Hand-over note after the visit to a fire-truck builder.

They equip brigades at refineries and tank farms. They want a radio-controlled firefighting and reconnaissance robot on tracks, to carry on their trucks and send where leaking gas keeps the crew out. They expect to take 120 a year.

**Water**
- 40 L/s at 8 bar at the nozzle, as a straight jet or as fog, thrown at least 50 m.
- It arrives through two hoses with KD65 couplings, at up to 12 bar.
- The nozzle must come off on a 2.5 inch NH thread.
- Remote aiming: 50 degrees to each side, and from level to 75 degrees up.
- If the power fails, a firefighter must still be able to set the jet's height and spread by hand.

**Driving**
- 1 m/s on the flat, and 2,000 N of pull for the filled hoses.
- Kerbs, gravel and rubble.
- A recovery line may put 2,500 N on one point at the rear.

**Reconnaissance**
- Daylight and thermal pictures all round, and gas readings, sent to the operator.

**Power**
- 2.5 hours for a typical sortie, charged from the truck at 48 V.
- The battery must come out without disturbing the water equipment.

**Surroundings**
- Explosive gas, group IIB, to IEC 60079. The certificate decides the sale.
- IP65, hosed down after use, and strong radiant heat near the fire.

**Truck bay**
- 1,800 mm long, 950 wide and 1,300 high with the robot stowed.
- The tail lift takes 500 kg.

**Cost:** this is a premium product. Safety and certification come before price, but at this volume they won't pay for large tooling.

**Our side:** a special-vehicle works with machining, sheet-metal, welding, assembly and paint shops, and the usual outside suppliers of castings, forgings, mouldings, gears, springs, rubber, electronics and surface treatment.

---

**Holding down the jet**

The water sets the hardest load. At 8 bar it leaves at about 40 m/s, so 40 kg/s pushes back with 1,600 N. Without ballast the drawn parts add up to about 464 kg. The drives draw their centre about 27 mm behind the middle of the 770 mm of ground contact, to 358 mm ahead of the last wheels. So the robot resists rearing up with 464 × 9.81 × 0.358 = 1,630 N m. A level jet at 921 mm height takes 1,600 × 0.921 = 1,470 N m of that. The margin would be 1.11, which is too thin. Three steel bars on the floor under the battery, 27 kg in all and 0.67 m ahead of the last wheels, add 27 × 9.81 × 0.67 = 177 N m and bring it to 1.23.

I also place the monitor at the front. At 12 degrees up, the recoil also presses down 791 mm ahead of the last wheels, and the margin is 1.53. Amidships it would be 1.38. Below 12 degrees plus the slope, the controller first sets fog, which I take to cut the recoil by a third. With the level jet turned 60 degrees aside, the tipping moment is 1,280 N m against 491 × 9.81 × 0.381 = 1,840 over the outer ends of the track's grousers.

Recoil also moves weight onto the last road wheels, up to about 2,410 N each. Their springs are therefore fitted with 24 mm of preload at 87 N/mm. That is 2,090 N at the damper, or 1,430 N at the wheel through the 65:95 levers. The other eight wheels have softer springs for rubble.

**A hull that contains an explosion**

A pressurised hull would be lighter, but it would need a gas supply for 2.5 hours and a purge after every opening. I choose a flameproof hull of S355: 6 mm sides, a 5 mm folded tub and ribs, meant for 8 bar inside and a test at 12. Laser cutting, folding and welding suit 120 a year and need no large tools. The lid frames are milled after welding and stress relief, because the flame paths need flat faces.

The 6061 drive lid is 15 mm thick. Held only at its rim it would see about 170 MPa at 8 bar and 260 at 12, close to its yield. Three M12 screws therefore tie its middle to the floor through the ribs, besides 28 M8 at the edge. Outside the O-ring lie 26 mm of joint, with 9.5 mm to a screw hole. The battery has its own bay and slides out forward through a hatch with 20 M8 screws.

**Drive**

Each sprocket moves the track 9 × 72 = 648 mm a turn, an effective radius of 103 mm. A 2 kW motor gives 6.4 N m at 3,000 rpm. Through a 25:1 reducer that becomes about 140 N m after losses, at 120 rpm. Two sides pull 280 / 0.103 = 2.7 kN at 1.3 m/s. With a tenth of the weight lost to rolling, 2.2 kN remains for the hoses. The reducer is rated at 250 N m against a peak of 210. The sprocket shaft runs on two 6208 bearings in a bolted cartridge, so track pull stays off the reducer. An M16 screw pushes each idler forward to tension the track.

**Waterway and aiming**

The two inlets join in a 76.1 × 3 mm stainless main. At 12 bar its wall sees 14 MPa. The swivels narrow to 60 mm, where the water runs at 14 m/s. That costs pressure, and the 4 bar between supply and nozzle has to cover it.

The simplest monitor carries its nozzle beside the riser. Two elbows alone would put the jet 158 mm off the slew axis, and the recoil would twist it with 250 N m. My waterway loops out to the right and comes back, so the jet's line crosses both axes. The drives then carry only weight, friction and disturbance.

Both axes use 54-tooth bronze worm wheels on hardened worms, whose lead angle of 4.8 degrees should hold without a brake; under the jet's shaking that is to be tested. A 2.2 N m gearmotor gives slew about 53 N m at 24 degrees a second. Elevation adds an 18:32 spur pair and gives about 80 N m. I allow 15 kg at 0.25 m, or 37 N m, plus seal friction. The recoil loads the upper slew bearing with 1,600 × 224 / 70 = 5.1 kN, against a static rating of about 11. At 12 bar the water adds 4 kN of thrust in each swivel, so bearing life needs a test.

The nozzle has a fixed baffle, 5 mm from the lip. The ring between them has about 1,050 mm², just enough for 40 L/s at 8 bar if the discharge coefficient reaches 0.95. A toothed sleeve slides 30 mm: forward for a jet, back for fog. Its screw drive is limited to 700 N. Elevation and sleeve share one red drive unit design, with a hand knob that turns the output through mitre gears. The slew has no knob.

**Eyes, power and cables**

The camera stands on a tower behind the monitor. A slip ring gives it endless pan, and a worm motor tilts it 60 degrees each way. Its stainless pot, cheeks and drum are drawn as flameproof too. The gas detector sits behind louvres in the tower. The monitor hides some of the view ahead to the right, so a fixed daylight and thermal camera on the brow looks ahead, 45 degrees to each side.

The battery holds 48 × 80 = 3.84 kWh. At a mean draw of 1.1 kW that lasts 3.5 hours when new. With 60 Ah it would be 2.6 hours, and too little with a twentieth of the capacity gone. Eighteen flameproof glands take the cables through the drive lid. They unplug outside, and the cables have slack inside for moving the lid. Metal conduit protects the leads to the monitor's control box and to the red drives. One contact of the stop button, in series with the contactor's auxiliary contact, is the brakes' only supply, so when it is pressed they fall in whatever the controllers do.

**Making, building and opening it**

The brow, visor, plinth and red housings are A356 castings from simple tools, machined at their joints, bores and screw holes. Shafts, swivels and most nozzle parts are turned. Most covers are 5052 sheet. Motors, reducers, tracks, worm wheels, valves and pipe fittings are bought.

The hull is welded, ballast bars included, and relieved, machined, tested and painted first. Drives, arms and wheels follow, then battery, electronics tray and lids, pipework and slew gear, covers, monitor and camera. The tracks are levered on with the idlers drawn back, and the guards close the sides.

For the battery, only brow, nose and hatch come off; the nose's three leads, and that of the brow's camera, need enough slack to set both aside. With the cover off, the drive lid draws out under the main once the pipe bracket's 15 mm spacers are removed. The damper nuts and motor screws are tight to reach, and some lids and rails are located only by their screws. I accept both at this volume.

**Check against the brief**

- Flow, throw and heat: to be tested. If the ring passes too little, the baffle needs a longer stem. I expect about 60 m, and a spray nozzle on the deck wets the robot.
- Aiming: the angles are met, with 60 degrees each way and 0 to 85 up. A full straight jet below 12 degrees is missed; there it must be fog. The buyer has yet to say if that will do; otherwise the last wheels must move back. The limit rests on firmware, and the water must be opened slowly. The drag of the hoses isn't counted: 630 N of it, 529 mm up, would use up the level jet's margin, so the firmware must also limit towing while the jet runs. The ballast gives the level jet a margin of 1.23. The robot's weight and its centre are only summed from the drawn parts, so each end has to be weighed before the ballast is settled, and the springs worked out again for the final mass.
- Hand setting of height and spread: knobs are fitted, but not shown to be light enough. The motors turn along with them, so the hand force is to be tested. They can also lower a straight jet past the firmware, to the margin of 1.23, so the ballast is needed here too.
- KD65 connections: met, by two couplings for 16 bar against 12. NH connection: the nozzle unscrews, but its drive's lead still ties it to the monitor box and needs a flameproof plug, which isn't in the model yet.
- Speed and pull: met by calculation, at 1.3 m/s and 2.2 kN. The pull needs a grip of 2,000 / 4,817 = 0.42, which wet or loose ground may not give. Grip, kerbs, gravel and rubble: to be tested.
- Recovery load: met, with 2,500 N / 555 mm² = 4.5 MPa beside the tow eye's hole. The 5 mm stern plate behind it, taken as a strip held at the side wall alone, sees 2,500 × 56.5 / (135 × 5² / 6) = 251 MPa, below yield.
- Pictures and gas readings: gas readings, daylight and thermal pictures are met by the equipment fitted. The view all round is partly missed, because the monitor hides some of it ahead to the right. With the jet ahead, the brow's camera fills that gap from about 3 m off, at the price of another gland and more to certify. Nearer than that, or with the jet turned to the right, the robot has to turn to look. That stays open until the buyer is asked; a no means a taller tower. Radio range is to be tested.
- Running time: met when new, but not shown with age. With a fifth of the capacity gone and a tenth kept back, 3,840 × 0.8 × 0.9 / 1,100 = 2.5 hours are left. The mean draw is still to be measured; if it is any higher, the battery must be replaced sooner. The bay is full, so the case has to hold 3,840 / (2.9 × 4.5 × 1.6) = 184 Wh a litre. Common lithium-ion cells allow that, but the maker has still to confirm it, with the ageing and the 34 kg I allow. Charging: open. A full battery takes 13 × 4.2 = 54.6 V and the robot carries no charger, so the truck builder must confirm a suitable one, or it has to be added. Battery removal: met, as 334 × 160 mm pass a 340 × 166 opening.
- Group IIB: missed on paper, and still to be tested. The widest strip of floor, 144 mm between the bulkhead and the first rib behind it, sees about 0.8 × 144² / (2 × 5²) = 332 MPa at 8 bar. That scales to 498 at 12, far above S355's yield, so this test is the main risk. The floor, and any other plates or ribs that pass the yield, must be thickened first, at some cost in mass; where and how much has to be worked out. The walls of the camera, monitor box, slew motor housing and red drives need the same sum.
- IP65: to be tested.
- Size: met, at 1,590 × 833 × 1,145 mm stowed, against 1,800 × 950 × 1,300.
- Mass: to be weighed. The drawn parts add up to about 491 kg with the ballast, which leaves 9 kg for the cables, the paint and the thicker hull. What they need beyond that must come off the ballast, and the jet's margin be worked out again. A lighter robot would stand less well against the jet.
- Cost: not costed.

The model that follows still lacks the stronger hull. I won't release it before that is in.

design.py (build123d, millimetres) builds the pieces and their assembly, and ends with product, the parts list, where each made piece names the folder of its shop programs. Its other words: bodies: what moves as one, the first standing still; joins: how the copies of a body hold; joints: a tree, each at 0 in the pose drawn; stops: copies that meet at the end of a range; loops: pins that close a linkage; couples: gears, screws, belts and cables; springs: their two ends; cables: drawn only; order: each copy with the way it comes from, and how far; show: about six seconds of the product at work; yearly: how many are made in a year; spec: the ratings, loads, sizes and flows of such a product; drives: what moves each axis; tools: tool points with their payload. Part 1 of 6:

FILE: design.py
"""Explosion-proof firefighting and reconnaissance robot on rubber tracks. The front is -y, the robot's left +x."""
from functools import cache
from math import acos, asin, atan2, cos, degrees, dist, hypot, pi, radians, sin, sqrt, tan

from build123d import *


SIDES = (1, -1)  # left, right

# Flameproof hull; lines and spots along the robot are (y, z). Ribs and stays hold its walls against the 8 bar of a gas explosion; for the test at 12 bar the floor, at least, is still too thin
HULL_X, HULL_TOP, SIDE_T, TUB_T, LID_T, HATCH_T, HATCH_BOSS = 205, 420, 6, 5, 15, 15, 10
FRAME_PLATE, FRAME_T = 20, 18  # the frames are milled flat under their lids after welding and stress relief
HULL_IN, FLOOR_Z, FRAME_Z = HULL_X - SIDE_T, 140, HULL_TOP - FRAME_T
HULL_FRONT, HULL_BACK, FRAME_BACK = -464, 700, 620
LID_TOP, FLOOR_TOP, ROOF_Z = HULL_TOP + LID_T, FLOOR_Z + TUB_T, HULL_TOP - TUB_T
STERN = [(630, FLOOR_Z), (HULL_BACK, 190), (HULL_BACK, 325), (FRAME_BACK, FRAME_Z)]
PORTAL_Y, PORTAL_Z, PORTAL = HULL_FRONT, 290, (340, 166)  # the battery's way out, behind the nose
TUB_LINE = [(PORTAL_Y, 174), (-430, FLOOR_Z), *STERN]
BOW = [(-525, FRAME_Z), (-511, 372), (-511, 176), (-483, FLOOR_Z)]
BULKHEAD_Y, BULKHEAD_RIB, BULKHEAD_RIB_X = 72, (10, 30), 66
BALLAST, BALLAST_Y = (284, 80, 50), (-380, -260, -130)  # bars under the battery, which leave the holes in its ribs open
HULL_RIBS, RIB_T, RIB_IN, RIB_CABLE_Z = [-195 + 130 * k for k in (-1, 0, 1)], 6, 167, 400  # rings round the battery
FLOOR_RIBS, FLOOR_RIB, STAY_W, STAY_HEAD, SIDE_RIB = (225, 355, 490), (8, 30), 20, (32, 30), (25, 15)  # in the drive bay
# Flame paths to IEC 60079-1, group IIB: outside its O-ring the lid has 26 of joint and 9.5 to a screw hole, the hatch 20.5 and 9, a drive cartridge 22 and 9
LID, LID_Y, LID_LAP, LID_BOLT_X, LID_BOLT_PITCH = (406, 528), 345, 33, 191, 63
LID_BOLTS = [(s * LID_BOLT_X, k * LID_BOLT_PITCH) for s in SIDES for k in range(-4, 5)] + [(k * LID_BOLT_PITCH, s * 4 * LID_BOLT_PITCH) for s in SIDES for k in range(-2, 3)]
LID_SEAL, HATCH, HATCH_SEAL, HATCH_VENTS = (350, 472, 25), (392, 218), (347, 173, 11.5), [(s * 130, -45) for s in SIDES]
PORTAL_BOLTS = [(56 * k, s * 102) for k in range(-3, 4) for s in SIDES] + [(s * 189, 56 * k) for s in SIDES for k in (-1, 0, 1)]
LID_GLANDS = [(s * 120, 135 + 36 * k) for s in SIDES for k in range(8)] + [(s * 120, 423) for s in SIDES]
GLAND_Z, GLAND_PAD_T, STERN_PAD_T = 384, 8, 10  # the pads give the entries five full threads
BULKHEAD_GLANDS = [(s * 30, GLAND_Z) for s in SIDES]
TOW_X, TOW_Z, STERN_PAD, STERN_PAD_Z = 135, 255, (112, 112), 258
STERN_ENTRIES = ISOLATOR_AT, SOCKET_AT, FUSE_AT, VENT_AT = [(s * 32, STERN_PAD_Z + t * 32) for s in SIDES for t in SIDES]
LUG_Y, LUG_Z = (-92, 120, 560), 440  # a straight driver passes the track at each

# Running gear
TRACK_X, TRACK_W, TRACK_PITCH, BELT_T, GROUSER_H, HORN_H = 320, 150, 72, 12, 16, 20
ROAD_R, ROLLER_R, IDLER_R, SPROCKET_R, SPROCKET_TEETH, SPROCKET_T = 66, 42, 80, 97, 9, 15
ROAD_Z, ROAD_FIRST, ROAD_PITCH = GROUSER_H + BELT_T + ROAD_R, -355, 192.5
ROAD = [(ROAD_FIRST + k * ROAD_PITCH, ROAD_Z) for k in range(5)]
ROLLERS, IDLER, SPROCKET = [(-482, 168), (-203, 406), (190, 406)], (-518, 336), (612, 245)
WHEEL_HALF, WHEEL_GAP, WHEEL_DISH, WHEEL_SEAT, WHEEL_WEB, WHEEL_RIM = 66, 28, 8, 36, 6, 8  # from the track's middle plane
ARM_X, ARM_T, ARM_REACH, ARM_SWING = 225, 15, (95, -134), 24
ARM_EYE, ARM_ANCHOR, DAMPER_X = (65, -52), (65, 98), 267  # from the pivot
PIVOTS = [(y - ARM_REACH[0], z - ARM_REACH[1]) for y, z in ROAD]
DAMPER_L, DAMPER_EYE, SPRING_SEAT = dist(ARM_EYE, ARM_ANCHOR), 20, 22
SPRING_D, SPRING_WIRE, SPRING_COILS, SPRING_FREE, SPRING_L, END_STOCK = 49, 7, 6.5, 117, DAMPER_L - 2 * SPRING_SEAT, 0.2
REAR_SPRING_D, REAR_SPRING_WIRE, REAR_SPRING_COILS, REAR_SPRING_FREE = 53, 9, 9, 165  # the last wheels take the jet's recoil, and yield only above 1,400 N each
SPRING_GRADE, SPRING_MPA, REAR_SPRING_MPA = "EN 10270-2 FDSiCr", 1710, 1660  # oil-tempered wire and its least tensile strength; all coils are shot-peened and preset
REAR_RISE = 35  # their dampers are so much longer: 87 N/mm, and 4,720 N or 726 MPa at the bump stop
RISES = [0, 0, 0, 0, REAR_RISE]
PIN_ROOT_X, PIN_COLLAR_X, BUSH_FLANGE, BUSH_SEAL, NIPPLE_X = 202, 219, 3, 2.2, 350
JOURNAL_D, BUSH_BORE = 19.92, 20.05  # ground, then chromed to 19.96; reamed to 20 E7, then closed to 20.02 by the press fit: 0.06 of play
RAIL_X, RAIL_T, RAIL_Z, PAD_T, ROLLER_BEAM_D = 390, 5, 350, 6, 25
RAIL_FLANGE, FLAP, FLAP_AT, FLAP_SCREW = (-400, 345), (64, 90), (345, -274), 30  # a flap on each rail swings aside for the hose that washes the dampers
SLIDE_Z, SLIDE_HALF, SLIDE_T, SLIDE_BOLTS, SLIDE_PAD_Y = 375, 30, 25, (-405, -345), -390  # slide and axle bear a blow of 20 kN on the idler
SLIDE_END, JACK_X, JACK_Y, JACK_T, JACK_L = -311, ARM_X + SLIDE_T / 2, -279, 20, 80
SLIDE_BACK, SLIDE_AHEAD = 30, 15  # the idler's way to slacken the track by 40, and to tension it
CARTRIDGE_BOLTS, CARTRIDGE_SEAL, CARTRIDGE_FACE, CARTRIDGE_END, SEAL_BOLTS, HUB_X = (69.5, 6), 105, 232, 288, (46, 4), (298, 345)
DRIVE_PAD_D, DRIVE_PAD_X, DRIVE_BOSS_D, DRIVE_BORE, REDUCER_X, REDUCER_BOLTS, REDUCER_SINK = 160, 220, 104, 56, HULL_IN - 1, (44, 6, 30), 8.5
REDUCER_W, REDUCER_NOSE, MOTOR_L, MOTOR_BOLT = 134, 95, 178, 51.3
GUARD_X, GUARD_DEPTH, GUARD_BEVEL, GUARD_T = 398, 14, 24, 3
GUARD_LINE = [(-354, 96, 32), (540, 96, 60), (650, 165), (650, 297), (228, 380, 200), (-152, 376, 300), (-496, 339, 45), (-522, 272, 45)]
GUARD_LOBE, GUARD_BOLTS = (650, 235, 88), [(y, z) for y in (-342, 411) for z in (212, 286)]

# Covers
SHEET_T, SHEET_R, COVER_X, COVER_FOOT, COVER_BACK = 2, 3, 219, 426, 629
COVER_IN, DECK_Z, TOWER_Z, REAR_Z, REAR_FLAT, PLATE_T = COVER_X - SHEET_T, 578, 771, 608, 195, 2
CHEEK_FOOT, CHEEK_TOP, TOWER_Y, TOWER_BACK = (-411, 462), (-385, DECK_Z), 146, 450
TOWER_LINE = [(TOWER_BACK, DECK_Z), (TOWER_BACK, 612), (405, TOWER_Z), (TOWER_Y, TOWER_Z)]
LOUVRE, LOUVRES = (64, 12, 6), [(y, 622 + 21 * k) for y in (240, 336) for k in range(5)]
LAMP_X, LAMP_DOWN, BEACON, ANTENNA, STOP_Z, REAR_EYE_Z = 165, 46, (290, 730), (171, 585), 565, 500
HATCH_X, HATCH_BOLTS, HATCH_GLANDS = 122, [(s * 110, z) for s in SIDES for z in (605, 745)], [(s * 41, 614) for s in SIDES]
DECK_BOLTS = [(s * x, y) for s in SIDES for x, y in ((118, -210), (130, -40), (145, 115))]
NOSE_Y, NOSE_FOOT, BROW_Y, BROW_FOOT, BROW_TOP, CAST_T = -514, 138, -542, 418, 482, 5
NOSE_LINE = [(BROW_Y + CAST_T, 437), (BROW_Y + CAST_T, 417), (NOSE_Y, 372), (NOSE_Y, 175), (-486, NOSE_FOOT), (-452, NOSE_FOOT)]
BROW_BOLTS, BROW_BOLT_Z, NOSE_BAR_Y, RANGER, SPEAKER_Z = (-140, 0, 140), 426, -466, (130, 337), 256
BROW_EYE = (-70, 451)
SPEAKER_BOLTS, SPEAKER_SLOTS = [(s * 48, t * 43) for s in SIDES for t in SIDES], ((126, 25), (110, 0), (94, -25))
BROW_ROWS = [(BROW_FOOT, COVER_X, BROW_Y, 50), (469, COVER_X, BROW_Y, 50), (476, 212, -537, 46), (BROW_TOP, 190, -490, 35)]  # z, half width, front, corner
VISOR_ROWS = [(BROW_TOP, 102, -470, 40), (569, 117, -478, 45), (DECK_Z + PLATE_T, 104, -454, 35)]
VISOR_BOLTS, PROW_BLEND = [(s * 50, -440) for s in SIDES], 10
PLINTH_ROWS = [(0, 93, -148, 175, 14), (10, 92, -147, 174, 14), (31, 60, -70, 80, 24)]  # height, half width, front, back, corner
PLINTH_BOLTS = [(s * 72, y) for s in SIDES for y in (-112, 135)]

# Waterway: DN65 butt-weld fittings
PIPE_D, PIPE_WALL, BORE, LONG_R, SHORT_R, TEE_C = 76.1, 3, 60, 95, 63.5, 76
RISER_Y, SUPPORT_T, PEDESTAL, PORT_Z, FLANGE_T, DRAIN_H = -253, 12, (146, 120, 100), 484, 12, 18
PEDESTAL_Z = HULL_TOP + SUPPORT_T
TIES, PORT_BOLTS = [(s * 64, t * 26) for s in SIDES for t in SIDES], [(s * 50, t * 24) for s in SIDES for t in SIDES]
PIPE_Y, PIPE_SLOPE, TEE_Y, SPRAY_Y, VALVE_Z, VALVE_H, STEM_H = RISER_Y + PEDESTAL[1] / 2 + FLANGE_T, 4, 460, 53, 598, 124, 68
INLET_X, INLET_Z, INLET_END, BRACKET_Y, CHECK_L = TEE_C + LONG_R, PORT_Z + (TEE_Y - PIPE_Y) * tan(radians(PIPE_SLOPE)), 624, 566, 42
BRACKET_Z = LID_TOP + 15  # on spacers: with these out, the drive lid lifts off its seal and draws aft under the main
G_HALF, G_INLET, NH_THREAD = (20.96, 1.814), (75.18, 2.309), (77.9, 3.387)  # G1/2, G2 1/2 and 2.5 inch NH: diameter, pitch

# Worm pairs and swivels of the monitor
WORM_M, WORM_D, WORM_TEETH, WORM_FACE, WORM_HUB, WORM_HALF, WORM_SEAT = 2, 24, 54, 18, (87, 20), 20, 36
WORM_HELIX, WORM_PLAY = degrees(asin(WORM_M / WORM_D)), 0.3
WORM_LEAD = pi * WORM_M / cos(radians(WORM_HELIX))
WORM_A = (WORM_D + WORM_TEETH * WORM_LEAD / pi) / 2
CASE_R, CASE_POCKET, BLOCK, BLOCK_HALF, NECK_L, BLOCK_BOLTS = 64, 116, 42, 48, 20, [(s * 16, t * 16) for s in SIDES for t in SIDES]
SLEW_Z, SEAL_D, SPINDLE_D, SPINDLE_FLATS, SWIVEL_BEARING = PEDESTAL_Z + PEDESTAL[2] + BLOCK / 2, 65, 72, 66, (80, 100, 10)
RISER_Z, COLLAR_D, COLLAR_Z, COLLAR_TOP, TURRET_Z, COLLAR_BOLTS = SLEW_Z + BLOCK / 2, 118, 690, 787, 795, (54.5, 10)
SLEW_BEARINGS, GREASE_Z, STAY_Z, COLLAR_FLAT = (692, 762), (714, 748), (728, 752), 1.5
SEAL_BORE, SEAL_GROOVE, LIFT_SEAL, GUIDE_L = SEAL_D + 0.6, SEAL_D + 6.6, 170, 11
LIFT_BACKSEAL, LIFT_WEEP, WEEP_D, LIFT_HUB = 160, 166, 3.5, 180  # what passes the water seal drains from a groove in front of a second seal, and never reaches the bearings
SLEW_RANGE, LIFT_RANGE, TILT_RANGE, OVERRUN = 60, 85, 60, 1  # each stop lies a degree past the working range
FLAG_R, FLAG_TIP, FLAG_L, FLAG_LEAD, STOP_W, SWITCH_Z = 47, 16.5, 20, 3, 8.4, 15.5  # the stop pin in each worm wheel, its groove and its switch
SHIELD_FLANGE, SHIELD_L, CAN, CAN_BORE, CAN_END, CAN_SCREW = 12, 32, (-22, 28, 41), 36.5, 164, 17  # the slew motor's flameproof housing
RETURN_TILT, ELEVATION = 14, 11
ELBOW_Z = TURRET_Z + LONG_R
ELEV_Y, ELEV_Z = RISER_Y - 2 * SHORT_R * cos(radians(RETURN_TILT)), ELBOW_Z + 2 * SHORT_R * sin(radians(RETURN_TILT))
LIFT_WHEEL, LIFT_BEARINGS, LIFT_END, LIFT_FLANGE, LOOP_X = 93, (73, 138), 158, 172, 188  # from the jet's plane
LIFT_BOLTS = [(57 * cos(radians(a)), 57 * sin(radians(a))) for a in range(180 + RETURN_TILT + 60, 180 + RETURN_TILT + 360, 60)]

# Red drive units: the output lies on z, the gear case below z = 0. Gear case and housing are one flameproof enclosure of 0.7 L (IEC 60079-1, IIB), and no screw pierces it.
# Their milled joint is 13 wide outside its O-ring; the output leaves through 13 of bore with 0.2 of play, the knob's shaft through 40 with 0.1
SPUR_M, PINION_TEETH, SPUR_TEETH, PAN_TEETH, SPUR_FACE, SPUR_PLAY = 1.5, 18, 32, 54, 9, 0.15
SPUR_A, PAN_A = SPUR_M * (PINION_TEETH + SPUR_TEETH) / 2, SPUR_M * (PINION_TEETH + PAN_TEETH) / 2
UNIT_X, UNIT_W, HOUSING_W, GEARCASE_T, MOTOR_PLATE_T, HOUSING_L = (-53, 81), 86, 76, 28, 4, 155
MOUTH, MOUTH_DEPTH, CASE_WALL, CASE_SPIGOT, CASE_BORE, CASE_PILOT = (103, 55, 20), 9, 15.5, 5.5, 17, 2
SPUR_DROP, SPUR_POCKET, PINION_POCKET, MOTOR_DROP, PLATE_BOLTS = CASE_WALL + 0.5, 52, 35, GEARCASE_T + CASE_SPIGOT - 1, [(22, 0), (0, 22), (0, -22)]
NECK_FOOT, NECK_SINK, NECK_BOLTS = (46, 72, 8), 7.5, [(29, 14), (29, -14), (-29, -8)]
UNIT_BOLTS, GEARMOTOR_BOLTS = [(x, s * 31.5) for x in (-46.5, 74.5) for s in SIDES], (14, 4)
KNOB_AT, UNIT_GLAND, KNOB_BOSS, GLAND_FACE = (0, -26), (-12, -67), 65, 62  # from the housing's top
RATING_PLATE, RATING_Z = (40, 106), -83
KNOB_FOOT, KNOB_NUT, KNOB_END, KNOB_BUSH_END = 70, 84, 90, 68  # from the output's axis; the knob turns the output by hand, through a pair of mitre gears
MITRE_M, MITRE_TEETH, MITRE_FRONT, MITRE_BACK, APEX = 1.5, 20, 10.5, 25, KNOB_AT[1] - GEARCASE_T
STAY_X, STAY_BOLTS = -COLLAR_D / 2, [(14, z) for z in (-30, -80)]

# Nozzle: lengths along the jet from the elevation axis
NOZZLE_BACK, SPIDER_AT, YOKE_AT, YOKE_T, SLEEVE_AT, POST_AT, NOZZLE_END, SLEEVE_END = 80, 110, 171, 12, 265, 336, 430, 436
BARREL_D, SLEEVE_D, HEAD_D, FOG_TEETH, SLEEVE_STROKE, ROD_H, ROD_AT, SCREW_PITCH = 84, 104, 150, 36, 30, 112, 235, 1.75
YOKE_BOLTS, LUG_AT, SLEEVE_SEAL, SPIDER_T, SPIDER_D, ROD_SEAL, POST_FOOT, YOKE_SINK = (51.5, 4, 45), 126, 400, 12, 66, 40, (24, 16), 4.5
NH_GASKET, TAIL_D, NUT_D, NUT_END, LOCK_SCREWS = (65, 81, 4.8), 82, 96, 136, 6  # the swivel nut takes the 2.5 inch hose gasket of NFPA 1963
NOZZLE_BANDS, BAFFLE_GAP = (216, 244), 5  # the ring between lip and baffle has 1,050 mm2, which passes 40 L/s at 8 bar
BOX, BOX_Y, BOX_LID_T, BOX_BOLTS, BOX_FEET = (128, 124, 72), -172, 8, [(s * 50, t * 48) for s in SIDES for t in SIDES], [(s * 35, -130) for s in SIDES]
BOX_Z, BOX_WINDOW, BOX_ROOM = TURRET_Z + 6 + BOX[1] / 2, (84, 46), (94, 86, 26)
BRACKET_WEB, BOX_LUG = (RISER_Y + 70, 35), (56, 46)

# Camera: heights from its seat
PAN_X, PAN_Y, SEAT_D, SEAT_T, FOOT_T, POT_FLANGE_T, POT_D, POT_TOP, POT_LID_T = 112, 305, 224, 10, 5, 5.5, 180, 101, 10
PAN_Z, FOOT_BOLTS, FOOT_TURN, FLOOR_SEAL = TOWER_Z + SEAT_T, (101, 4), 23, 168
PAN_BEARINGS, PAN_HUB_BOLTS, PAN_PLATE_Z, SWITCH_PLATE_Z, PAN_POSTS = (48, 70), (33, 3), 20, 46, [(-48, 38), (-48, -38), (-10, -60)]
SEAT_BORE, FLOOR_BOSS, PAN_MOTOR_L, SLIP_CUP, MOTOR_WELL = 168, 5, 100, (32, 24, 40), (52, 46, 100)  # the cups under the floor: outside, bore, length
SHAFT_PATH, TILT_BOSS_L, TILT_MOTOR_UP, TILT_STOP_R = 13, 21, 12, 60  # each shaft leaves through 13 of bore with 0.15 of play, its flame path
NECK_TOP, CROSSBAR, TILT_Z, DRUM_R, DRUM_HALF, DRUM_END_T = 119, (190, 100, 28), 241, 90, 86, 8
FORK_X, FORK_T, FORK_DROP, CHEEK_R, CHEEK_L, CHEEK_FLANGE, CHEEK_WALL, CHEEK_END_T = CROSSBAR[0] / 2, 9.5, 132, 72, 52, 5, 2.5, 6
CROSSBAR_DROP = TILT_Z - NECK_TOP - CROSSBAR[2] / 2
CHEEK_BOLTS = [(s * x, y) for s in SIDES for x, y in ((84, 10), (84, -57), (84, -124), (42, 73))]
FACE_Y, FACE_H, FACE_T, EYE_X, EYE_D, LIGHT_SLOT, LOOK_UP = -78, 88, 10, 45, 34, (13, 46), 6
DRUM_BORE, DRUM_RING_T, DRUM_SEAL, DRUM_WALL = 120, 12, 121, 2.5
DRUM_PILOT = (2 * (DRUM_R - DRUM_WALL) - 0.2, 1.5)
DRUM_BOLTS = [(FACE_Y + FACE_T / 2, s * 24) for s in SIDES] + [(78 * cos(radians(42 * k)), 78 * sin(radians(42 * k))) for k in range(-3, 4)]

# Electrics
CABLE_D, CONDUIT_D, CABLE_WAY = 6, 9.5, 14
AXIS_BOARD, CONTROL_BOARD, BOARD_T, BOARD_EDGE, SPACER_H = (70, 70), (150, 100), 1.6, 5, 6
CHEEK_BOARD_DROP, BATTERY, BATTERY_FLANGE, BATTERY_FRONT, BATTERY_Z = 62, (290, 450, 160), (328, 5), -412, 208
RUNNER_X, RUNNER_T, TERMINAL, MAIN_FUSE_H = 154, 12, (70, 132), 82
BATTERY_EAR, BATTERY_BOLTS, GUIDE_X, GUIDE_Z = 3, [(s * 157, 32) for s in SIDES], 149, BATTERY_Z + BATTERY_FLANGE[1] + 0.5
TRAY_Z, TRAY_T, TRAY_POSTS, MOUNT_H = 325, 5, [(135, 142), (-135, 142), (0, 520)], 20
EARTH_Z, BIGHT = 382, 110
# middle, size, and half the distance of the two screws
CONTROLLERS, CONTROLLER = [(s * 98, 260) for s in SIDES], ((110, 140, 45), 78)
FUSE, CONTACTOR_AT, CONTACTOR = ((36, 60, 30), 38), (0, 288), ((54, 54, 58), 35)
CONVERTER_AT, CONVERTER, RADIO_AT, RADIO = (120, 430), ((76, 110, 34), 63), (49, 430), ((60, 90, 28), 53)
BARRIERS, BARRIER, CONTROL_AT = [(30, 178), (-30, 178), (-32, 424)], ((24, 70, 50), 43), (-103, 426)
# Where the plugs stand on the two boards
CONTROL_PLUGS = {name: (18 * (k - 3), 42) for k, name in enumerate(("lamps", "beacon", "valve", "coil", "stop", "slew", "pan"))}
CONTROL_PLUGS.update({name: (u, -42) for name, u in (("supply", -55), ("monitor", -39), ("camera", -15), ("video", 13), ("rear camera", 36), ("radio", 54))})
CONTROL_PLUGS.update({"drives": (-68, -22), "rangers": (-68, 0), "switches": (-68, 20), "detector": (68, -20), "brow camera": (68, -3), "speaker": (68, 14)})
AXIS_PLUGS = {"supply": (6, -28), "motor 1": (27, 12), "motor 2": (-27, -12), "sensors": (-27, 12), "cameras": (27, -12)}
DETECTOR_Z, DETECTOR_X, DETECTOR = 690, -110, ((130, 70, 60), 43)

UP, DOWN = (Align.CENTER, Align.CENTER, Align.MIN), (Align.CENTER, Align.CENTER, Align.MAX)
COARSE = {3: 0.5, 4: 0.7, 5: 0.8, 6: 1, 8: 1.25, 10: 1.5, 12: 1.75, 16: 2}
CLEAR = {3: 3.4, 4: 4.5, 5: 5.5, 6: 6.6, 8: 9, 10: 11, 12: 13.5}
GROOVES = {2: (2.6, 1.5), 3: (4, 2.3), 4: (5.3, 3.1)}  # an O-ring's cord: its groove's width, and its depth in a face
CUT = Mode.SUBTRACT


# ---------------------------------------------------------------- features

def facing(origin, way, across=None):
    """A plane through origin that looks along way."""
    return Plane(origin, x_dir=across or ((0, 1, 0) if abs(way[0]) > 0.9 else (1, 0, 0)), z_dir=way)


def front(y):
    """The plane at y that looks forward; its spots are (x, z)."""
    return Plane.XZ.offset(-y)


def circle_of(radius, count, turn=0):
    return [(radius * cos(radians(turn + 360 * k / count)), radius * sin(radians(turn + 360 * k / count))) for k in range(count)]


def corners_of(size, inset):
    return [(s * (size[0] / 2 - inset), t * (size[1] / 2 - inset)) for s in SIDES for t in SIDES]


def turned_by(spot, angle):
    return (spot[0] * cos(radians(angle)) - spot[1] * sin(radians(angle)), spot[0] * sin(radians(angle)) + spot[1] * cos(radians(angle)))


def outline(corners, plane=Plane.XY):
    """A closed outline; a corner's third number is its radius."""
    with BuildSketch(plane) as sketch:
        Polygon(*[c[:2] for c in corners], align=None)
        for corner in corners:
            if len(corner) > 2:
                fillet(sketch.vertices().sort_by_distance((*corner[:2], 0))[0], corner[2])
    return sketch.sketch


def mirrored(half):
    """The corners of a symmetric outline from those on its +x side."""
    return half + [(-c[0], *c[1:]) for c in reversed(half)]


def rounded(size, radius, plane=Plane.XY, at=(0, 0)):
    with BuildSketch(plane) as sketch:
        with Locations(at):
            RectangleRounded(size[0], size[1], radius)
    return sketch.sketch


def slots(spots, length, width, plane=Plane.XY, angle=0):
    with BuildSketch(plane) as sketch:
        with Locations(*spots):
            SlotOverall(length, width, rotation=angle)
    return sketch.sketch


def flatted(d, flats, plane=Plane.XY):
    """A circle with two flats square to y."""
    with BuildSketch(plane) as sketch:
        Circle(d / 2)
        Rectangle(d + 1, flats, mode=Mode.INTERSECT)
    return sketch.sketch


def folded(line, t, r, plane=Plane.YZ):
    """The edge of a sheet that is folded along line, and lies t thick on its left; r is the inside radius."""
    ways = [atan2(b[1] - a[1], b[0] - a[0]) for a, b in zip(line, line[1:])]
    near, far = [], []
    for k, (u, v) in enumerate(line):
        before, after = ways[max(k - 1, 0)], ways[min(k, len(ways) - 1)]
        turn = (after - before + pi) % (2 * pi) - pi
        mid, reach = before + turn / 2, t / cos(turn / 2)
        radii = [(), ()] if abs(turn) < 1e-6 else [(r + t,), (r,)] if turn > 0 else [(r,), (r + t,)]
        near.append((u, v, *radii[0]))
        far.append((u - reach * sin(mid), v + reach * cos(mid), *radii[1]))
    return outline(near + far[::-1], plane)


def stepped(start, outside, inside=(), edge=0.5):
    """The half section of a turned piece along z. Each step is (d, end) or, for a cone, (d, d at its end, end); square outer corners get a chamfer."""
    def run(steps):
        z, spots = start, []
        for step in steps:
            spots += [(step[0] / 2, z), (step[-2] / 2, step[-1])]
            z = step[-1]
        return spots

    spots = run(outside) + run(inside or [(0, outside[-1][-1])])[::-1]
    spots = [p for p, q in zip(spots, spots[1:] + spots[:1]) if dist(p, q) > 1e-6]
    corners = []
    for a, b, c in zip(spots[-1:] + spots, spots, spots[1:] + spots[:1]):
        cross = ((b[0] - a[0]) * (c[1] - b[1]) - (b[1] - a[1]) * (c[0] - b[0])) / (dist(a, b) * dist(b, c))
        if cross > 0.95 and b[0] > 0 and edge and min(dist(a, b), dist(b, c)) >= 2.4 * edge:
            corners += [tuple(u + (v - u) * edge / dist(b, p) for u, v in zip(b, p)) for p in (a, c)]
        elif abs(cross) > 1e-6:
            corners.append(b)
    return outline(corners, Plane.XZ)


def holes(plane, spots, d, depth, mode=CUT):
    """Flat-bottomed holes that go in against the plane's normal; with Mode.ADD, bosses."""
    with Locations(*[Location(plane) * Pos(*spot) for spot in spots]):
        Cylinder(d / 2, depth, align=DOWN, mode=mode)


def tapped(plane, spots, m, depth):
    """Blind tapped holes, drilled two pitches deeper than their thread."""
    holes(plane, spots, m, depth)
    holes(plane, spots, round(m - COARSE[m] + 0.04, 1), depth + 2 * COARSE[m])


def countersunk(plane, spots, m, depth):
    holes(plane, spots, CLEAR[m], depth)
    with Locations(*[Location(plane) * Pos(*spot) for spot in spots]):
        Cone(m / 2, 1.12 * m + 0.1, 0.62 * m + 0.1, align=DOWN, mode=CUT)


def circle(d):
    with BuildSketch() as sketch:
        Circle(d / 2)
    return sketch.sketch


def seal_groove(plan, cord, z, way=-1):
    """An O-ring's groove along the edge of plan, sunk from the face at z."""
    width, depth = GROOVES[cord]
    with BuildSketch(Plane.XY.offset(z), mode=Mode.PRIVATE) as sketch:
        add(offset(plan, width / 2, mode=Mode.PRIVATE))
        add(offset(plan, -width / 2, mode=Mode.PRIVATE), mode=CUT)
    extrude(sketch.sketch, way * depth, mode=CUT)


def hexagon(flats, z=0):
    with BuildSketch(Plane.XY.offset(z)) as sketch:
        RegularPolygon(flats / 2, 6, major_radius=False)
    return sketch.sketch


def key_seat(d, width, depth, z, length):
    """A round-ended key seat on the +x side of a shaft along z."""
    extrude(slots([(0, z)], length, width, Plane.YZ.offset(d / 2 - depth), 90), depth + 1, mode=CUT)


def stop_groove(radius, width, pin, start, end, z, depth):
    """An arc-shaped groove whose ends a pin of that diameter meets at the angles start and end."""
    spare = degrees((width - pin) / 2 / radius)
    with BuildSketch(Plane.XY.offset(z), mode=Mode.PRIVATE) as sketch:
        with BuildLine(mode=Mode.PRIVATE):
            arc = CenterArc((0, 0), radius, start + spare, end - start - 2 * spare)
        SlotArc(arc, width)
    extrude(sketch.sketch, depth, dir=(0, 0, 1), mode=CUT)


def keyway(width, reach, z0, z1):
    with Locations((reach / 2, 0, z0)):
        Box(reach, width, z1 - z0, align=UP, mode=CUT)


def teeth(module, count, play, z, helix=0, turn=0):
    """An involute gear of 20 degrees, with a tooth on +x."""
    slant = cos(radians(helix))
    pitch, angle = module * count / 2 / slant, atan2(tan(radians(20)), slant)
    base, tip, root = pitch * cos(angle), pitch + module, pitch - 1.25 * module

    def spot(r, tooth, side):
        roll = acos(min(base / r, 1))
        half = (pi / 2 - play / (2 * module)) / count + tan(angle) - angle - tan(roll) + roll
        return turned_by((r, 0), turn + 360 * tooth / count + side * degrees(half))

    low = max(root, base)
    with BuildSketch(Plane.XY.offset(z)) as sketch:
        with BuildLine():
            for k in range(count):
                for side in SIDES:
                    ThreePointArc(*[spot(r, k, side) for r in (low, 0.55 * low + 0.45 * tip, tip)])
                    if low > root:
                        Line(spot(root, k, side), spot(low, k, side))
                RadiusArc(spot(tip, k, 1), spot(tip, k, -1), tip)
                RadiusArc(spot(root, k + 1, -1), spot(root, k, 1), root)
        make_face()
    return sketch.sketch


# ---------------------------------------------------------------- standard parts

CAP_HEAD = {3: (5.5, 2.5), 4: (7, 3), 5: (8.5, 4), 6: (10, 5), 8: (13, 6), 10: (16, 8), 12: (18, 10)}
BUTTON_HEAD = {3: (5.7, 1.65, 2), 4: (7.6, 2.2, 2.5), 5: (9.5, 2.75, 3), 6: (10.5, 3.3, 4), 8: (14, 4.4, 5)}
B6204, B6205, B6208, B6201, B6005, B6805 = (20, 47, 14), (25, 52, 15), (40, 80, 18), (12, 32, 10), (25, 47, 12), (25, 37, 7)
INNER_RING = {B6204: 28.6, B6205: 33.6, B6208: 54, B6201: 18.4, B6005: 32, B6805: 28.8, SWIVEL_BEARING: 89}


@cache
def make_cap_screw(m, length):
    head, key = CAP_HEAD[m]
    with BuildPart() as part:
        revolve(stepped(-length, [(m, 0), (head, m)], edge=0), Axis.Z)
        extrude(hexagon(key, m), -0.55 * m, mode=CUT)
    return part.part


@cache
def make_button_screw(m, length):
    head, high, key = BUTTON_HEAD[m]
    with BuildPart() as part:
        revolve(stepped(-length, [(m, 0), (head, 0.15 * high), (head, 0.8 * head, 0.65 * high), (0.8 * head, 0.45 * head, high)], edge=0), Axis.Z)
        extrude(hexagon(key, high), -0.6 * high, mode=CUT)
    return part.part


@cache
def make_flat_screw(m, length):
    with BuildPart() as part:
        revolve(stepped(-length, [(m, -0.62 * m), (m, 2.24 * m, 0)], edge=0), Axis.Z)
        extrude(hexagon(BUTTON_HEAD[m][2]), -0.45 * m, mode=CUT)
    return part.part


@cache
def make_hex_bolt(m, length, flats, high):
    with BuildPart() as part:
        extrude(hexagon(flats), high)
        Cylinder(m / 2, length, align=DOWN)
    return part.part


@cache
def make_set_screw(m, length):
    with BuildPart() as part:
        revolve(stepped(-length, [(m, 0)], edge=0.4), Axis.Z)
        extrude(hexagon(m / 2), -0.45 * length, mode=CUT)
    return part.part


@cache
def make_nut(m, flats, high, collar=0):
    with BuildPart() as part:
        extrude(hexagon(flats), high)
        Cylinder(flats / 2 - 0.5, high + collar, align=UP)
        holes(Plane.XY.offset(high + collar), [(0, 0)], m, high + collar)
    return part.part


@cache
def make_slotted_nut(m, d, face, high):
    with BuildPart() as part:
        revolve(stepped(0, [(face, d, 1.5), (d, high)], [(m, high)], 0), Axis.Z)
        with PolarLocations(d / 2, 4):
            Box(4, 4, 3 * high, mode=CUT)
    return part.part


@cache
def make_clinch_nut():
    with BuildPart() as part:
        revolve(stepped(-0.9, [(6.4, 0), (8.7, 2)], [(5, 2)], 0), Axis.Z)
    return part.part


@cache
def make_ring(bore, d, high):
    with BuildPart() as part:
        revolve(stepped(0, [(d, high)], [(bore, high)], 0), Axis.Z)
    return part.part


@cache
def make_inner_ring(size):
    bore, d, width = size
    with BuildPart() as part:
        revolve(stepped(0, [(INNER_RING[size], 0.3 * width), (0.82 * INNER_RING[size] + 0.18 * bore, 0.7 * width), (INNER_RING[size], width)], [(bore, width)], 0), Axis.Z)
    return part.part


@cache
def make_outer_ring(size):
    bore, d, width = size
    land, lip = d - (d - bore) / 4, INNER_RING[size] + 0.1
    with BuildPart() as part:  # with its seals and its row of balls
        revolve(stepped(0, [(d, width)], [(land, 0.3), (lip, 0.3 * width + 0.02), (0.82 * lip + 0.18 * bore, 0.7 * width - 0.02), (lip, width - 0.3), (land, width)], 0), Axis.Z)
    return part.part


@cache
def make_o_ring(bore, cord):
    with BuildPart() as part:
        Torus((bore + cord) / 2, cord / 2)
    return part.part


def laid_ring(plan, cord):
    """An O-ring that follows the edge of plan."""
    with BuildPart() as part:
        path = plan.wire()
        with BuildSketch(Plane(path @ 0, z_dir=path % 0)):
            Circle(cord / 2)
        sweep(path=path)
    return part.part


@cache
def make_key(width, high, length):
    with BuildPart() as part:
        extrude(slots([(0, 0)], length, width), high)
    return part.part


@cache
def make_gland(cable):
    with BuildPart() as part:
        revolve(stepped(-8, [(16, 0), (15.2, 5.5), (21.2, 19), (21.2, 15.2, 25)], edge=0), Axis.Z)
        extrude(hexagon(19), 3.5)
        holes(Plane.XY.offset(25), [(0, 0)], cable + 0.2, 33)
    return part.part


@cache
def make_plug_gland(cable):
    with BuildPart() as part:
        revolve(stepped(-12, [(16, 0), (18, 12), (24, 28), (18, 12, 40)], edge=0), Axis.Z)
        extrude(hexagon(22), 5)
        holes(Plane.XY.offset(40), [(0, 0)], cable + 0.2, 52)
    return part.part


@cache
def make_grommet():
    with BuildPart() as part:
        revolve(stepped(-2, [(16, 0), (14, RIB_T), (16, RIB_T + 2)], [(10, RIB_T + 2)], 0), Axis.Z)
    return part.part


# ---------------------------------------------------------------- hull

ANCHORS = [(y + ARM_ANCHOR[0], z + ARM_ANCHOR[1] + rise) for (y, z), rise in zip(PIVOTS, RISES)]
LID_SPOTS, STAY_SPOTS = [(x, LID_Y + y) for x, y in LID_BOLTS], [(0, y) for y in FLOOR_RIBS]
BRACKET_SPOTS = [(x, y) for x, y in LID_SPOTS if y > BRACKET_Y and abs(x) <= LID_BOLT_PITCH]


def make_hull_tub():
    with BuildPart() as part:
        extrude(folded(TUB_LINE, TUB_T, 10), HULL_IN, both=True)
        holes(facing((0, HULL_BACK, 0), (0, 1, 0)), [(x, -z) for x, z in STERN_ENTRIES], 26, TUB_T)
    return part.part


@cache
def make_hull_side():
    top = Plane.XY.offset(SIDE_T)
    with BuildPart() as part:
        extrude(outline([*BOW, *STERN, (BULKHEAD_Y, FRAME_Z), (BULKHEAD_Y, ROOF_Z), (HULL_FRONT, ROOF_Z), (HULL_FRONT, FRAME_Z)]), SIDE_T)
        holes(top, PIVOTS, 30.2, SIDE_T)
        holes(top, ANCHORS, 16.2, SIDE_T)
        holes(top, [SPROCKET], DRIVE_BOSS_D + 0.4, SIDE_T)
    return part.part


def make_top_frame():
    with BuildPart() as part:
        with Locations((0, (BULKHEAD_Y + FRAME_BACK) / 2 - LID_Y)):
            Box(2 * HULL_X, FRAME_BACK - BULKHEAD_Y, FRAME_T, align=DOWN)
        extrude(rounded([size - 2 * LID_LAP for size in LID], 20), -FRAME_T, mode=CUT)
        tapped(Plane.XY, LID_BOLTS, 8, 12)
    return part.part


@cache
def make_hull_rib():
    """A ring that carries the battery's rails; its lips hold the battery's flange down."""
    window = [(RIB_IN, BATTERY_Z - 12, 5), (RIB_IN, GUIDE_Z, 2), (GUIDE_X, GUIDE_Z), (GUIDE_X, GUIDE_Z + 8), (RIB_IN, GUIDE_Z + 20, 8), (RIB_IN, 340, 20), (BATTERY[0] / 2 + 3, BATTERY_Z + BATTERY[2] + 4, 4)]
    with BuildPart() as part:
        extrude(outline(mirrored([(HULL_IN, FLOOR_TOP, 8), (HULL_IN, ROOF_Z, 8)])), RIB_T)
        extrude(outline(mirrored(window)), RIB_T, mode=CUT)
        holes(Plane.XY.offset(RIB_T), [(x, RIB_CABLE_Z) for x, z in BULKHEAD_GLANDS], 14, RIB_T)
        holes(Plane.XY.offset(RIB_T), [(45 * k, (FLOOR_TOP + window[0][1]) / 2) for k in range(-3, 4)], 26, RIB_T)
    return part.part


@cache
def make_floor_rib():
    """Its stem rises between the motors, and ties the floor to the lid."""
    t, high, neck = FLOOR_RIB[0], FLOOR_TOP + FLOOR_RIB[1], HULL_TOP - STAY_HEAD[1]
    with BuildPart() as part:
        extrude(outline(mirrored([(HULL_IN, FLOOR_TOP, 8), (HULL_IN, high + 34), (HULL_IN - 6, high + 34), (HULL_IN - 40, high, 20), (70, high, 20), (STAY_W / 2, high + 20, 15),
                                  (STAY_W / 2, neck - 36), (15, neck - 16), (15, neck)])), t)
        holes(Plane.XY.offset(t), [(0, EARTH_Z)], 5, t)
    return part.part


@cache
def make_stay_head():
    d, high = STAY_HEAD
    with BuildPart() as part:
        Cylinder(d / 2, high, align=DOWN)
        tapped(Plane.XY, [(0, 0)], 12, 22)
    return part.part


@cache
def make_side_rib():
    with BuildPart() as part:  # outside, as the motors lie close to the wall
        Box(*SIDE_RIB, HULL_TOP - 4 - FLOOR_Z, align=UP)
    return part.part


@cache
def make_bulkhead_rib():
    with BuildPart() as part:
        Box(*BULKHEAD_RIB, ROOF_Z - FLOOR_TOP, align=UP)
    return part.part


def make_roller_beam():
    with BuildPart() as part:  # joins the two front rollers' axles through the hull's sides
        Cylinder(ROLLER_BEAM_D / 2, 2 * HULL_IN)
    return part.part


def make_bulkhead():
    with BuildPart() as part:
        extrude(outline(mirrored([(HULL_IN, FLOOR_TOP), (HULL_IN, FRAME_Z)])), -TUB_T)
        holes(Plane.XY, BULKHEAD_GLANDS, 25, TUB_T)
    return part.part


def make_gland_pad():
    with BuildPart() as part:
        extrude(rounded((100, 32), 6, at=(0, GLAND_Z)), GLAND_PAD_T)
        holes(Plane.XY.offset(GLAND_PAD_T), BULKHEAD_GLANDS, 16, GLAND_PAD_T)  # M16 x 1.5
    return part.part


def make_stern_pad():
    with BuildPart() as part:
        extrude(rounded(STERN_PAD, 20, at=(0, STERN_PAD_Z)), STERN_PAD_T)
        holes(Plane.XY.offset(STERN_PAD_T), STERN_ENTRIES, 24, STERN_PAD_T)  # M24 x 1.5
    return part.part


def make_front_frame():
    sill = TUB_LINE[0][1] + TUB_T * sin(radians(45))
    with BuildPart() as part:
        extrude(outline(mirrored([(HULL_IN, sill - PORTAL_Z), (HULL_IN, ROOF_Z - PORTAL_Z)])), -FRAME_T)
        extrude(rounded(PORTAL, 8), -FRAME_T, mode=CUT)
        tapped(Plane.XY, PORTAL_BOLTS, 8, 12)
    return part.part


def lid_plate(size, t, seal, bolts, m):
    extrude(rounded(size, 12), t)
    seal_groove(rounded(seal, seal[2]), 3, 0, 1)
    holes(Plane.XY.offset(t), bolts, CLEAR[m], t)


def make_battery_lid():
    with BuildPart() as part:  # welded on, through its slots to the ribs: the battery goes in by the hatch
        extrude(outline(mirrored([(HULL_X, HULL_FRONT), (HULL_X, BULKHEAD_Y)])), TUB_T)
        extrude(slots([(76 * k, y) for y in HULL_RIBS for k in range(-2, 3)], 56, RIB_T - 1), TUB_T, mode=CUT)
    return part.part


def make_drive_lid():
    top = Plane((0, -LID_Y, LID_T))
    with BuildPart() as part:
        lid_plate(LID, LID_T, LID_SEAL, LID_BOLTS, 8)
        holes(top, STAY_SPOTS, CLEAR[12], LID_T)
        holes(top, LID_GLANDS, 16, LID_T)  # M16 x 1.5
    return part.part


def make_battery_hatch():
    """Its middle reaches into the frame and is 25 thick, so that the flame path stays shut at the 12 bar of the test."""
    with BuildPart() as part:
        lid_plate(HATCH, HATCH_T, HATCH_SEAL, PORTAL_BOLTS, 8)
        extrude(rounded([size - 2 for size in PORTAL], 8), -HATCH_BOSS)
        holes(Plane.XY.offset(HATCH_T), HATCH_VENTS, 24, HATCH_T + HATCH_BOSS)  # M24 x 1.5
    return part.part


@cache
def make_lid_seal(seal):
    return laid_ring(rounded(seal, seal[2]), 3)

@cache
def make_battery_rail():
    """The battery's flange rides up its nose from the sill, along its top, and under the hook at its back."""
    nose, back, under = PORTAL_Y + FRAME_T, BATTERY_FRONT + BATTERY[1] + 1, BATTERY_Z - 12
    with BuildPart() as part:
        extrude(outline([(nose, under - 8), (nose + 30, under, 20), (back - 6, under, 8), (back - 6, FLOOR_TOP), (back + 14, FLOOR_TOP), (back + 14, GUIDE_Z + 12, 4), (back - 16, GUIDE_Z + 12, 3),
                         (back - 16, GUIDE_Z + 3), (back - 9, GUIDE_Z), (back, GUIDE_Z), (back, BATTERY_Z), (nose + 30, BATTERY_Z, 20), (nose, BATTERY_Z - 8)]), RUNNER_T)
    return part.part


@cache
def make_battery_lug():
    with BuildPart() as part:  # takes the battery's ear, and keeps the battery level while it is drawn out
        extrude(outline([(GUIDE_X, GUIDE_Z - BATTERY_Z, 3), (HULL_IN, GUIDE_Z - BATTERY_Z), (HULL_IN, 46), (GUIDE_X, 46, 3)]), -10)
        holes(Plane.XY, BATTERY_BOLTS[:1], 8, 10)
    return part.part


@cache
def make_tray_post():
    high = TRAY_Z - MOUNT_H - FLOOR_TOP
    with BuildPart() as part:
        Cylinder(8, high, align=UP)
        tapped(Plane.XY.offset(high), [(0, 0)], 8, 16)
    return part.part


@cache
def make_cover_lug():
    with BuildPart() as part:
        extrude(outline([(-10, -44), (10, -44), (10, 12, 6), (-10, 12, 6)]), COVER_IN - HULL_X)
        holes(Plane.XY.offset(COVER_IN - HULL_X), [(0, 0)], 6, COVER_IN - HULL_X)
    return part.part


@cache
def make_tow_eye():
    with BuildPart() as part:
        extrude(outline([(0, -40), (62, -24, 20), (62, 24, 20), (0, 40)]), 15)
        holes(Plane.XY.offset(15), [(33, 0)], 26, 15)
    return part.part


def make_ballast_bar():
    with BuildPart() as part:
        Box(*BALLAST, align=UP)
    return part.part


def make_brow_bracket():
    edge = BROW_Y + CAST_T + SHEET_T
    with BuildPart() as part:
        extrude(outline(mirrored([(160, edge, 4), (160, HULL_FRONT + 8)])), 12)
        extrude(slots([(s * 70, -498) for s in SIDES], 112, 40), 12, mode=CUT)
        tapped(front(edge), [(x, BROW_BOLT_Z - HULL_TOP) for x in BROW_BOLTS], 6, 12)
    return part.part


def make_nose_bar():
    with BuildPart() as part:
        Box(2 * HULL_IN, 25, 10, align=UP)
        holes(Plane.XY.offset(10), [(x, 0) for x in BROW_BOLTS], 6, 10)
    return part.part


# ---------------------------------------------------------------- running gear; turned pieces stand along z, which is x on the robot

SEAT_END, WHEEL_NUT_H = WHEEL_SEAT + B6204[2], 9.6
AXLE_END = SEAT_END + 12  # two threads stand out of the GUK nut's nylon ring
AXLE_NOSE = [(20, SEAT_END - 2.5), (18.4, SEAT_END - 0.5), (20, AXLE_END)]
BUSH_END, DAMPER_END = RAIL_X - 0.5, DAMPER_X + DAMPER_EYE / 2 + 0.3
NIPPLE = facing((-17, 0, NIPPLE_X), (-1, 0, 0))


@cache
def make_wheel(radius, inner=B6204, inner_dish=WHEEL_HALF - WHEEL_DISH):
    dish, waist = WHEEL_HALF - WHEEL_DISH, 2 * min(radius - HORN_H - 2, 24)
    rim, seat = 2 * (radius - WHEEL_RIM), B6204[1] - 0.02
    with BuildPart() as part:
        revolve(stepped(-WHEEL_HALF, [(2 * radius, -WHEEL_GAP), (waist, WHEEL_GAP), (2 * radius, WHEEL_HALF)],
                        [(rim, rim - 8, -inner_dish), (inner[1] - 0.02, -WHEEL_SEAT), (waist - 8, WHEEL_SEAT), (seat, dish), (rim - 8, rim, WHEEL_HALF)], 1), Axis.Z)
    return part.part


def make_road_wheel():
    web = WHEEL_GAP + WHEEL_WEB
    with BuildPart() as part:
        add(make_wheel(ROAD_R))
        for start, end in ((-WHEEL_HALF, -web), (web, WHEEL_HALF)):
            revolve(stepped(start, [(2 * (ROAD_R - WHEEL_RIM), end)], [(58, end)], 0), Axis.Z, mode=CUT)
    return part.part


@cache
def make_wheel_cover():
    """Bonded into a road wheel's outer pocket, to keep the mud out."""
    return make_ring(B6204[1] + 0.6, 2 * (ROAD_R - WHEEL_RIM) - 0.4, 1.5)


def make_roller():
    return make_wheel(ROLLER_R)


def make_idler():
    return make_wheel(IDLER_R, B6205, WHEEL_SEAT + B6205[2] + 1)


@cache
def make_wheel_spacer():
    with BuildPart() as part:
        revolve(stepped(-WHEEL_SEAT, [(26, WHEEL_SEAT)], [(20.4, WHEEL_SEAT)]), Axis.Z)
    return part.part


@cache
def make_hub_cap():
    with BuildPart() as part:
        revolve(stepped(SEAT_END, [(B6204[1] + 0.06, AXLE_END + 1), (B6204[1] + 0.06, 42, WHEEL_HALF)], [(41, AXLE_END + 1), (0, WHEEL_HALF)]), Axis.Z)
    return part.part


def axle(root, spigot):
    """A stub axle whose collar bears on a plate at x = root."""
    collar = root - TRACK_X
    with BuildPart() as part:
        revolve(stepped(collar - spigot, [(24, collar), (32, -68), (27, -SEAT_END), *AXLE_NOSE]), Axis.Z)
    return part.part


@cache
def make_stub_axle():
    return axle(ARM_X + ARM_T, ARM_T)


@cache
def make_roller_axle():
    return axle(HULL_X + PAD_T, PAD_T)


@cache
def make_idler_axle():
    with BuildPart() as part:
        revolve(stepped(ARM_X - TRACK_X, [(32, ARM_X + SLIDE_T - TRACK_X), (40, -64), (32, -WHEEL_SEAT - B6205[2]), (B6205[0], -WHEEL_SEAT), (24.4, WHEEL_SEAT), *AXLE_NOSE]), Axis.Z)
    return part.part


@cache
def make_roller_pad():
    with BuildPart() as part:
        Cylinder(18, PAD_T, align=UP)
        holes(Plane.XY.offset(PAD_T), [(0, 0)], 24.2, PAD_T)
    return part.part


@cache
def make_anchor_pad():
    with BuildPart() as part:  # spreads the damper's moment over the hull's side
        extrude(slots([(0, -14)], 76, 34, angle=90), PAD_T)
        holes(Plane.XY.offset(PAD_T), [(0, 0)], 16.2, PAD_T)
    return part.part


@cache
def make_swing_arm():
    top = Plane.XY.offset(ARM_T)
    with BuildPart() as part:
        with BuildSketch():
            with BuildLine():
                for spot, radius in (((0, 0), 29), (ARM_EYE, 19), (ARM_REACH, 23)):
                    CenterArc(spot, radius, 0, 360)
            make_hull()
        extrude(amount=ARM_T)
        for spot, d in (((0, 0), 34.2), (ARM_EYE, 16.2), (ARM_REACH, 24.2)):
            holes(top, [spot], d, ARM_T)
    return part.part


def pivot_tube(bore):
    start, end, lead = PIN_COLLAR_X + BUSH_FLANGE, BUSH_END - BUSH_FLANGE, (27 - bore) / 2
    with BuildPart() as part:
        revolve(stepped(start, [(34, end)], [(27, bore, start + lead), (bore, end - lead), (bore, 27, end)]), Axis.Z)
    return part.part


@cache
def make_pivot_tube():
    """Drilled and honed through after the arm is welded, so that its two seats are round and in line."""
    with BuildPart() as part:
        add(pivot_tube(26))
        holes(NIPPLE, [(0, 0)], 6, 6)
    return part.part


@cache
def make_pivot_bush():
    with BuildPart() as part:
        revolve(stepped(-28, [(26.05, 0), (33, BUSH_FLANGE)], [(BUSH_BORE, BUSH_FLANGE - BUSH_SEAL), (23.2, BUSH_FLANGE)], 0.3), Axis.Z)
    return part.part


@cache
def pivot_boss(bore):
    with BuildPart() as part:
        revolve(stepped(HULL_IN, [(30, HULL_X), (40, PIN_COLLAR_X)], [(0, PIN_ROOT_X), (bore, PIN_COLLAR_X - (21 - bore) / 2), (bore, 21, PIN_COLLAR_X)]), Axis.Z)
    return part.part


def make_pivot_boss():
    """Its blind seat is bored after welding."""
    return pivot_boss(20)


@cache
def make_pivot_pin():
    with BuildPart() as part:  # its journal is hard-chromed; the end that is pressed into the boss, and the thread that draws it, are masked
        revolve(stepped(PIN_ROOT_X, [(20.04, PIN_COLLAR_X - 1), (JOURNAL_D, RAIL_X)]), Axis.Z)
        tapped(Plane.XY.offset(RAIL_X), [(0, 0)], 10, 21)
    return part.part


def damper_pin(root, spigot):
    with BuildPart() as part:
        revolve(stepped(root - spigot, [(16, root), (22, DAMPER_END - DAMPER_EYE - 0.6), (11.9, DAMPER_END), (7.7, DAMPER_END + 2.5), (10, DAMPER_END + 15)]), Axis.Z)
    return part.part


@cache
def make_anchor_pin():
    return damper_pin(HULL_X + PAD_T, SIDE_T + PAD_T)


@cache
def make_eye_pin():
    return damper_pin(ARM_X + ARM_T, ARM_T)


def damper_stroke(rise):
    return DAMPER_L + rise - dist(turned_by(ARM_EYE, ARM_SWING), (ARM_ANCHOR[0], ARM_ANCHOR[1] + rise))


def bump_face(rise):
    return DAMPER_L + rise - SPRING_SEAT - 8 - damper_stroke(rise)


@cache
def make_damper_body(rise):
    with BuildPart() as part:
        revolve(stepped(6, [(14, 14), (32, 34), (30, bump_face(rise))], [(0, 20), (12.1, bump_face(rise))], 0), Axis.Z)
        holes(Plane.YZ.offset(DAMPER_EYE / 2), [(0, 0)], 22, DAMPER_EYE, Mode.ADD)
        holes(Plane.YZ.offset(DAMPER_EYE / 2), [(0, 0)], 12, DAMPER_EYE)
    return part.part


@cache
def make_damper_rod(rise):
    length = DAMPER_L + rise
    seat = length - SPRING_SEAT
    with BuildPart() as part:
        revolve(stepped(54, [(12, seat - 8), (32, seat), (SPRING_D + 1, seat + 4), (14, length - 6)], edge=0), Axis.Z)
        holes(Plane.YZ.offset(DAMPER_EYE / 2), [(0, length)], 22, DAMPER_EYE, Mode.ADD)
        holes(Plane.YZ.offset(DAMPER_EYE / 2), [(0, length)], 12, DAMPER_EYE)
    return part.part


@cache
def make_spring():
    return make_ring(SPRING_D - 2 * SPRING_WIRE, SPRING_D, SPRING_L)


@cache
def make_rear_spring():
    """Both its ends are ground flat."""
    end = END_STOCK + SPRING_L + REAR_RISE
    with BuildPart() as part:
        revolve(stepped(END_STOCK, [(REAR_SPRING_D, end)], [(REAR_SPRING_D - 2 * REAR_SPRING_WIRE, end)], 0), Axis.Z)
    return part.part


@cache
def make_slide_pad():
    with BuildPart() as part:
        extrude(rounded((125, 40), 5, at=(SLIDE_PAD_Y, SLIDE_Z)), ARM_X - HULL_X)
        holes(Plane.XY.offset(ARM_X - HULL_X), [(y, SLIDE_Z) for y in SLIDE_BOLTS], 12, ARM_X - HULL_X)
    return part.part


@cache
def make_idler_slide():
    """The idler's axle stands at its origin."""
    middle, back = SLIDE_Z - IDLER[1], SLIDE_END - IDLER[0]
    low, high, start, end = middle - SLIDE_HALF, middle + SLIDE_HALF, SLIDE_BOLTS[0] - SLIDE_BACK, SLIDE_BOLTS[1] + SLIDE_AHEAD
    with BuildPart() as part:
        extrude(outline([(back, low, 3), (back, high, 3), (14, high, 30), (-44, 0, 30), (0, -44, 30), (76, low, 20)]), SLIDE_T)
        holes(Plane.XY.offset(SLIDE_T), [(0, 0)], 32.2, SLIDE_T)
        extrude(slots([((start + end) / 2 - IDLER[0], middle)], end - start + 13, 13), SLIDE_T, mode=CUT)
    return part.part


@cache
def make_jack_lug():
    with BuildPart() as part:
        extrude(outline([(HULL_X, -20), (JACK_X + 16, -20, 12), (JACK_X + 16, 20, 12), (HULL_X, 20)]), JACK_T)
        holes(Plane.XY.offset(JACK_T), [(JACK_X, 0)], 16, JACK_T)
    return part.part


def track_rail(side):
    """Ties the pivot pins together and carries the guard."""
    outer = RAIL_X + RAIL_T
    face = Plane.YZ.offset(outer)
    with BuildPart() as part:
        extrude(folded([(outer, 300), (outer, RAIL_Z), (HULL_X + 48, RAIL_Z)], RAIL_T, 8, front(RAIL_FLANGE[0])), RAIL_FLANGE[0] - RAIL_FLANGE[1])
        extrude(outline([(-472, 196, 15), (440, 196, 15), (440, 312, 15), (RAIL_FLANGE[1], 328), (RAIL_FLANGE[0], 328), (-472, 262, 20)], face), -RAIL_T)
        holes(face, PIVOTS, CLEAR[10], RAIL_T)
        holes(face, GUARD_BOLTS, 14.2, RAIL_T)
        extrude(slots([(y + 100, 280) for y, z in PIVOTS[1:4]], 130, 60, face), -RAIL_T, mode=CUT)
        holes(Plane.XY.offset(RAIL_Z), [(FLAP_AT[0], FLAP_AT[1] + 12)], 44, RAIL_T)
        holes(Plane.XY.offset(RAIL_Z), [(FLAP_AT[0], FLAP_AT[1] - FLAP_SCREW)], CLEAR[6], RAIL_T)
        if side < 0:
            mirror(about=Plane.YZ, mode=Mode.REPLACE)
    return part.part


@cache
def make_rail_flap():
    with BuildPart() as part:
        extrude(rounded(FLAP, 5), SHEET_T)
        holes(Plane.XY.offset(SHEET_T), [(0, -FLAP_SCREW)], CLEAR[6], SHEET_T)
    return part.part


def make_left_rail():
    return track_rail(1)


def make_right_rail():
    return track_rail(-1)


GUARD_SEAT = GUARD_X + GUARD_DEPTH - GUARD_T


@cache
def make_guard_boss():
    with BuildPart() as part:
        revolve(stepped(RAIL_X, [(14, RAIL_X + RAIL_T), (22, GUARD_SEAT)], [(8, GUARD_SEAT)]), Axis.Z)
    return part.part


@cache
def guard_plan(inset):
    with BuildSketch() as sketch:
        add(outline(GUARD_LINE))
        with Locations(GUARD_LOBE[:2]):
            Circle(GUARD_LOBE[2])
        fillet([v for v in sketch.vertices() if abs(dist((v.X, v.Y), GUARD_LOBE[:2]) - GUARD_LOBE[2]) < 0.01 and v.X < GUARD_LOBE[0]], 12)
        if inset:
            offset(amount=-inset)
    return sketch.sketch


def guard_form(side, inside):
    """The guard's solid form, outside or inside the sheet; z points outward."""
    slope = atan2(GUARD_DEPTH, GUARD_BEVEL)
    high = GUARD_DEPTH - inside * GUARD_T
    foot = inside * GUARD_T / sin(slope)
    with BuildPart() as part:
        loft([guard_plan(foot), Pos(Z=high) * guard_plan(foot + high / tan(slope))], ruled=True)
        fillet(part.edges().group_by(Axis.Z)[-1], 8 - inside * GUARD_T)
        if side < 0:
            mirror(about=Plane.XZ, mode=Mode.REPLACE)
    return part.part


def guard(side):
    with BuildPart() as part:
        add(guard_form(side, False))
        add(guard_form(side, True), mode=CUT)
        holes(Plane.XY.offset(GUARD_DEPTH), [(y, side * z) for y, z in GUARD_BOLTS], CLEAR[8], GUARD_T)
    return part.part


def make_left_guard():
    return guard(1)


def make_right_guard():
    return guard(-1)


# The track's inner face wraps these wheels, counter-clockwise as seen from the left
WRAPPED = [(ROAD[0], ROAD_R), (ROAD[-1], ROAD_R), (SPROCKET, SPROCKET_R), (ROLLERS[2], ROLLER_R), (ROLLERS[1], ROLLER_R), (IDLER, IDLER_R), (ROLLERS[0], ROLLER_R)]
NORMALS = [atan2(b[1] - a[1], b[0] - a[0]) - acos((r - q) / dist(a, b)) for (a, r), (b, q) in zip(WRAPPED, WRAPPED[1:] + WRAPPED[:1])]
WRAPS = [(NORMALS[k - 1], (NORMALS[k] - NORMALS[k - 1]) % (2 * pi)) for k in range(len(WRAPPED))]
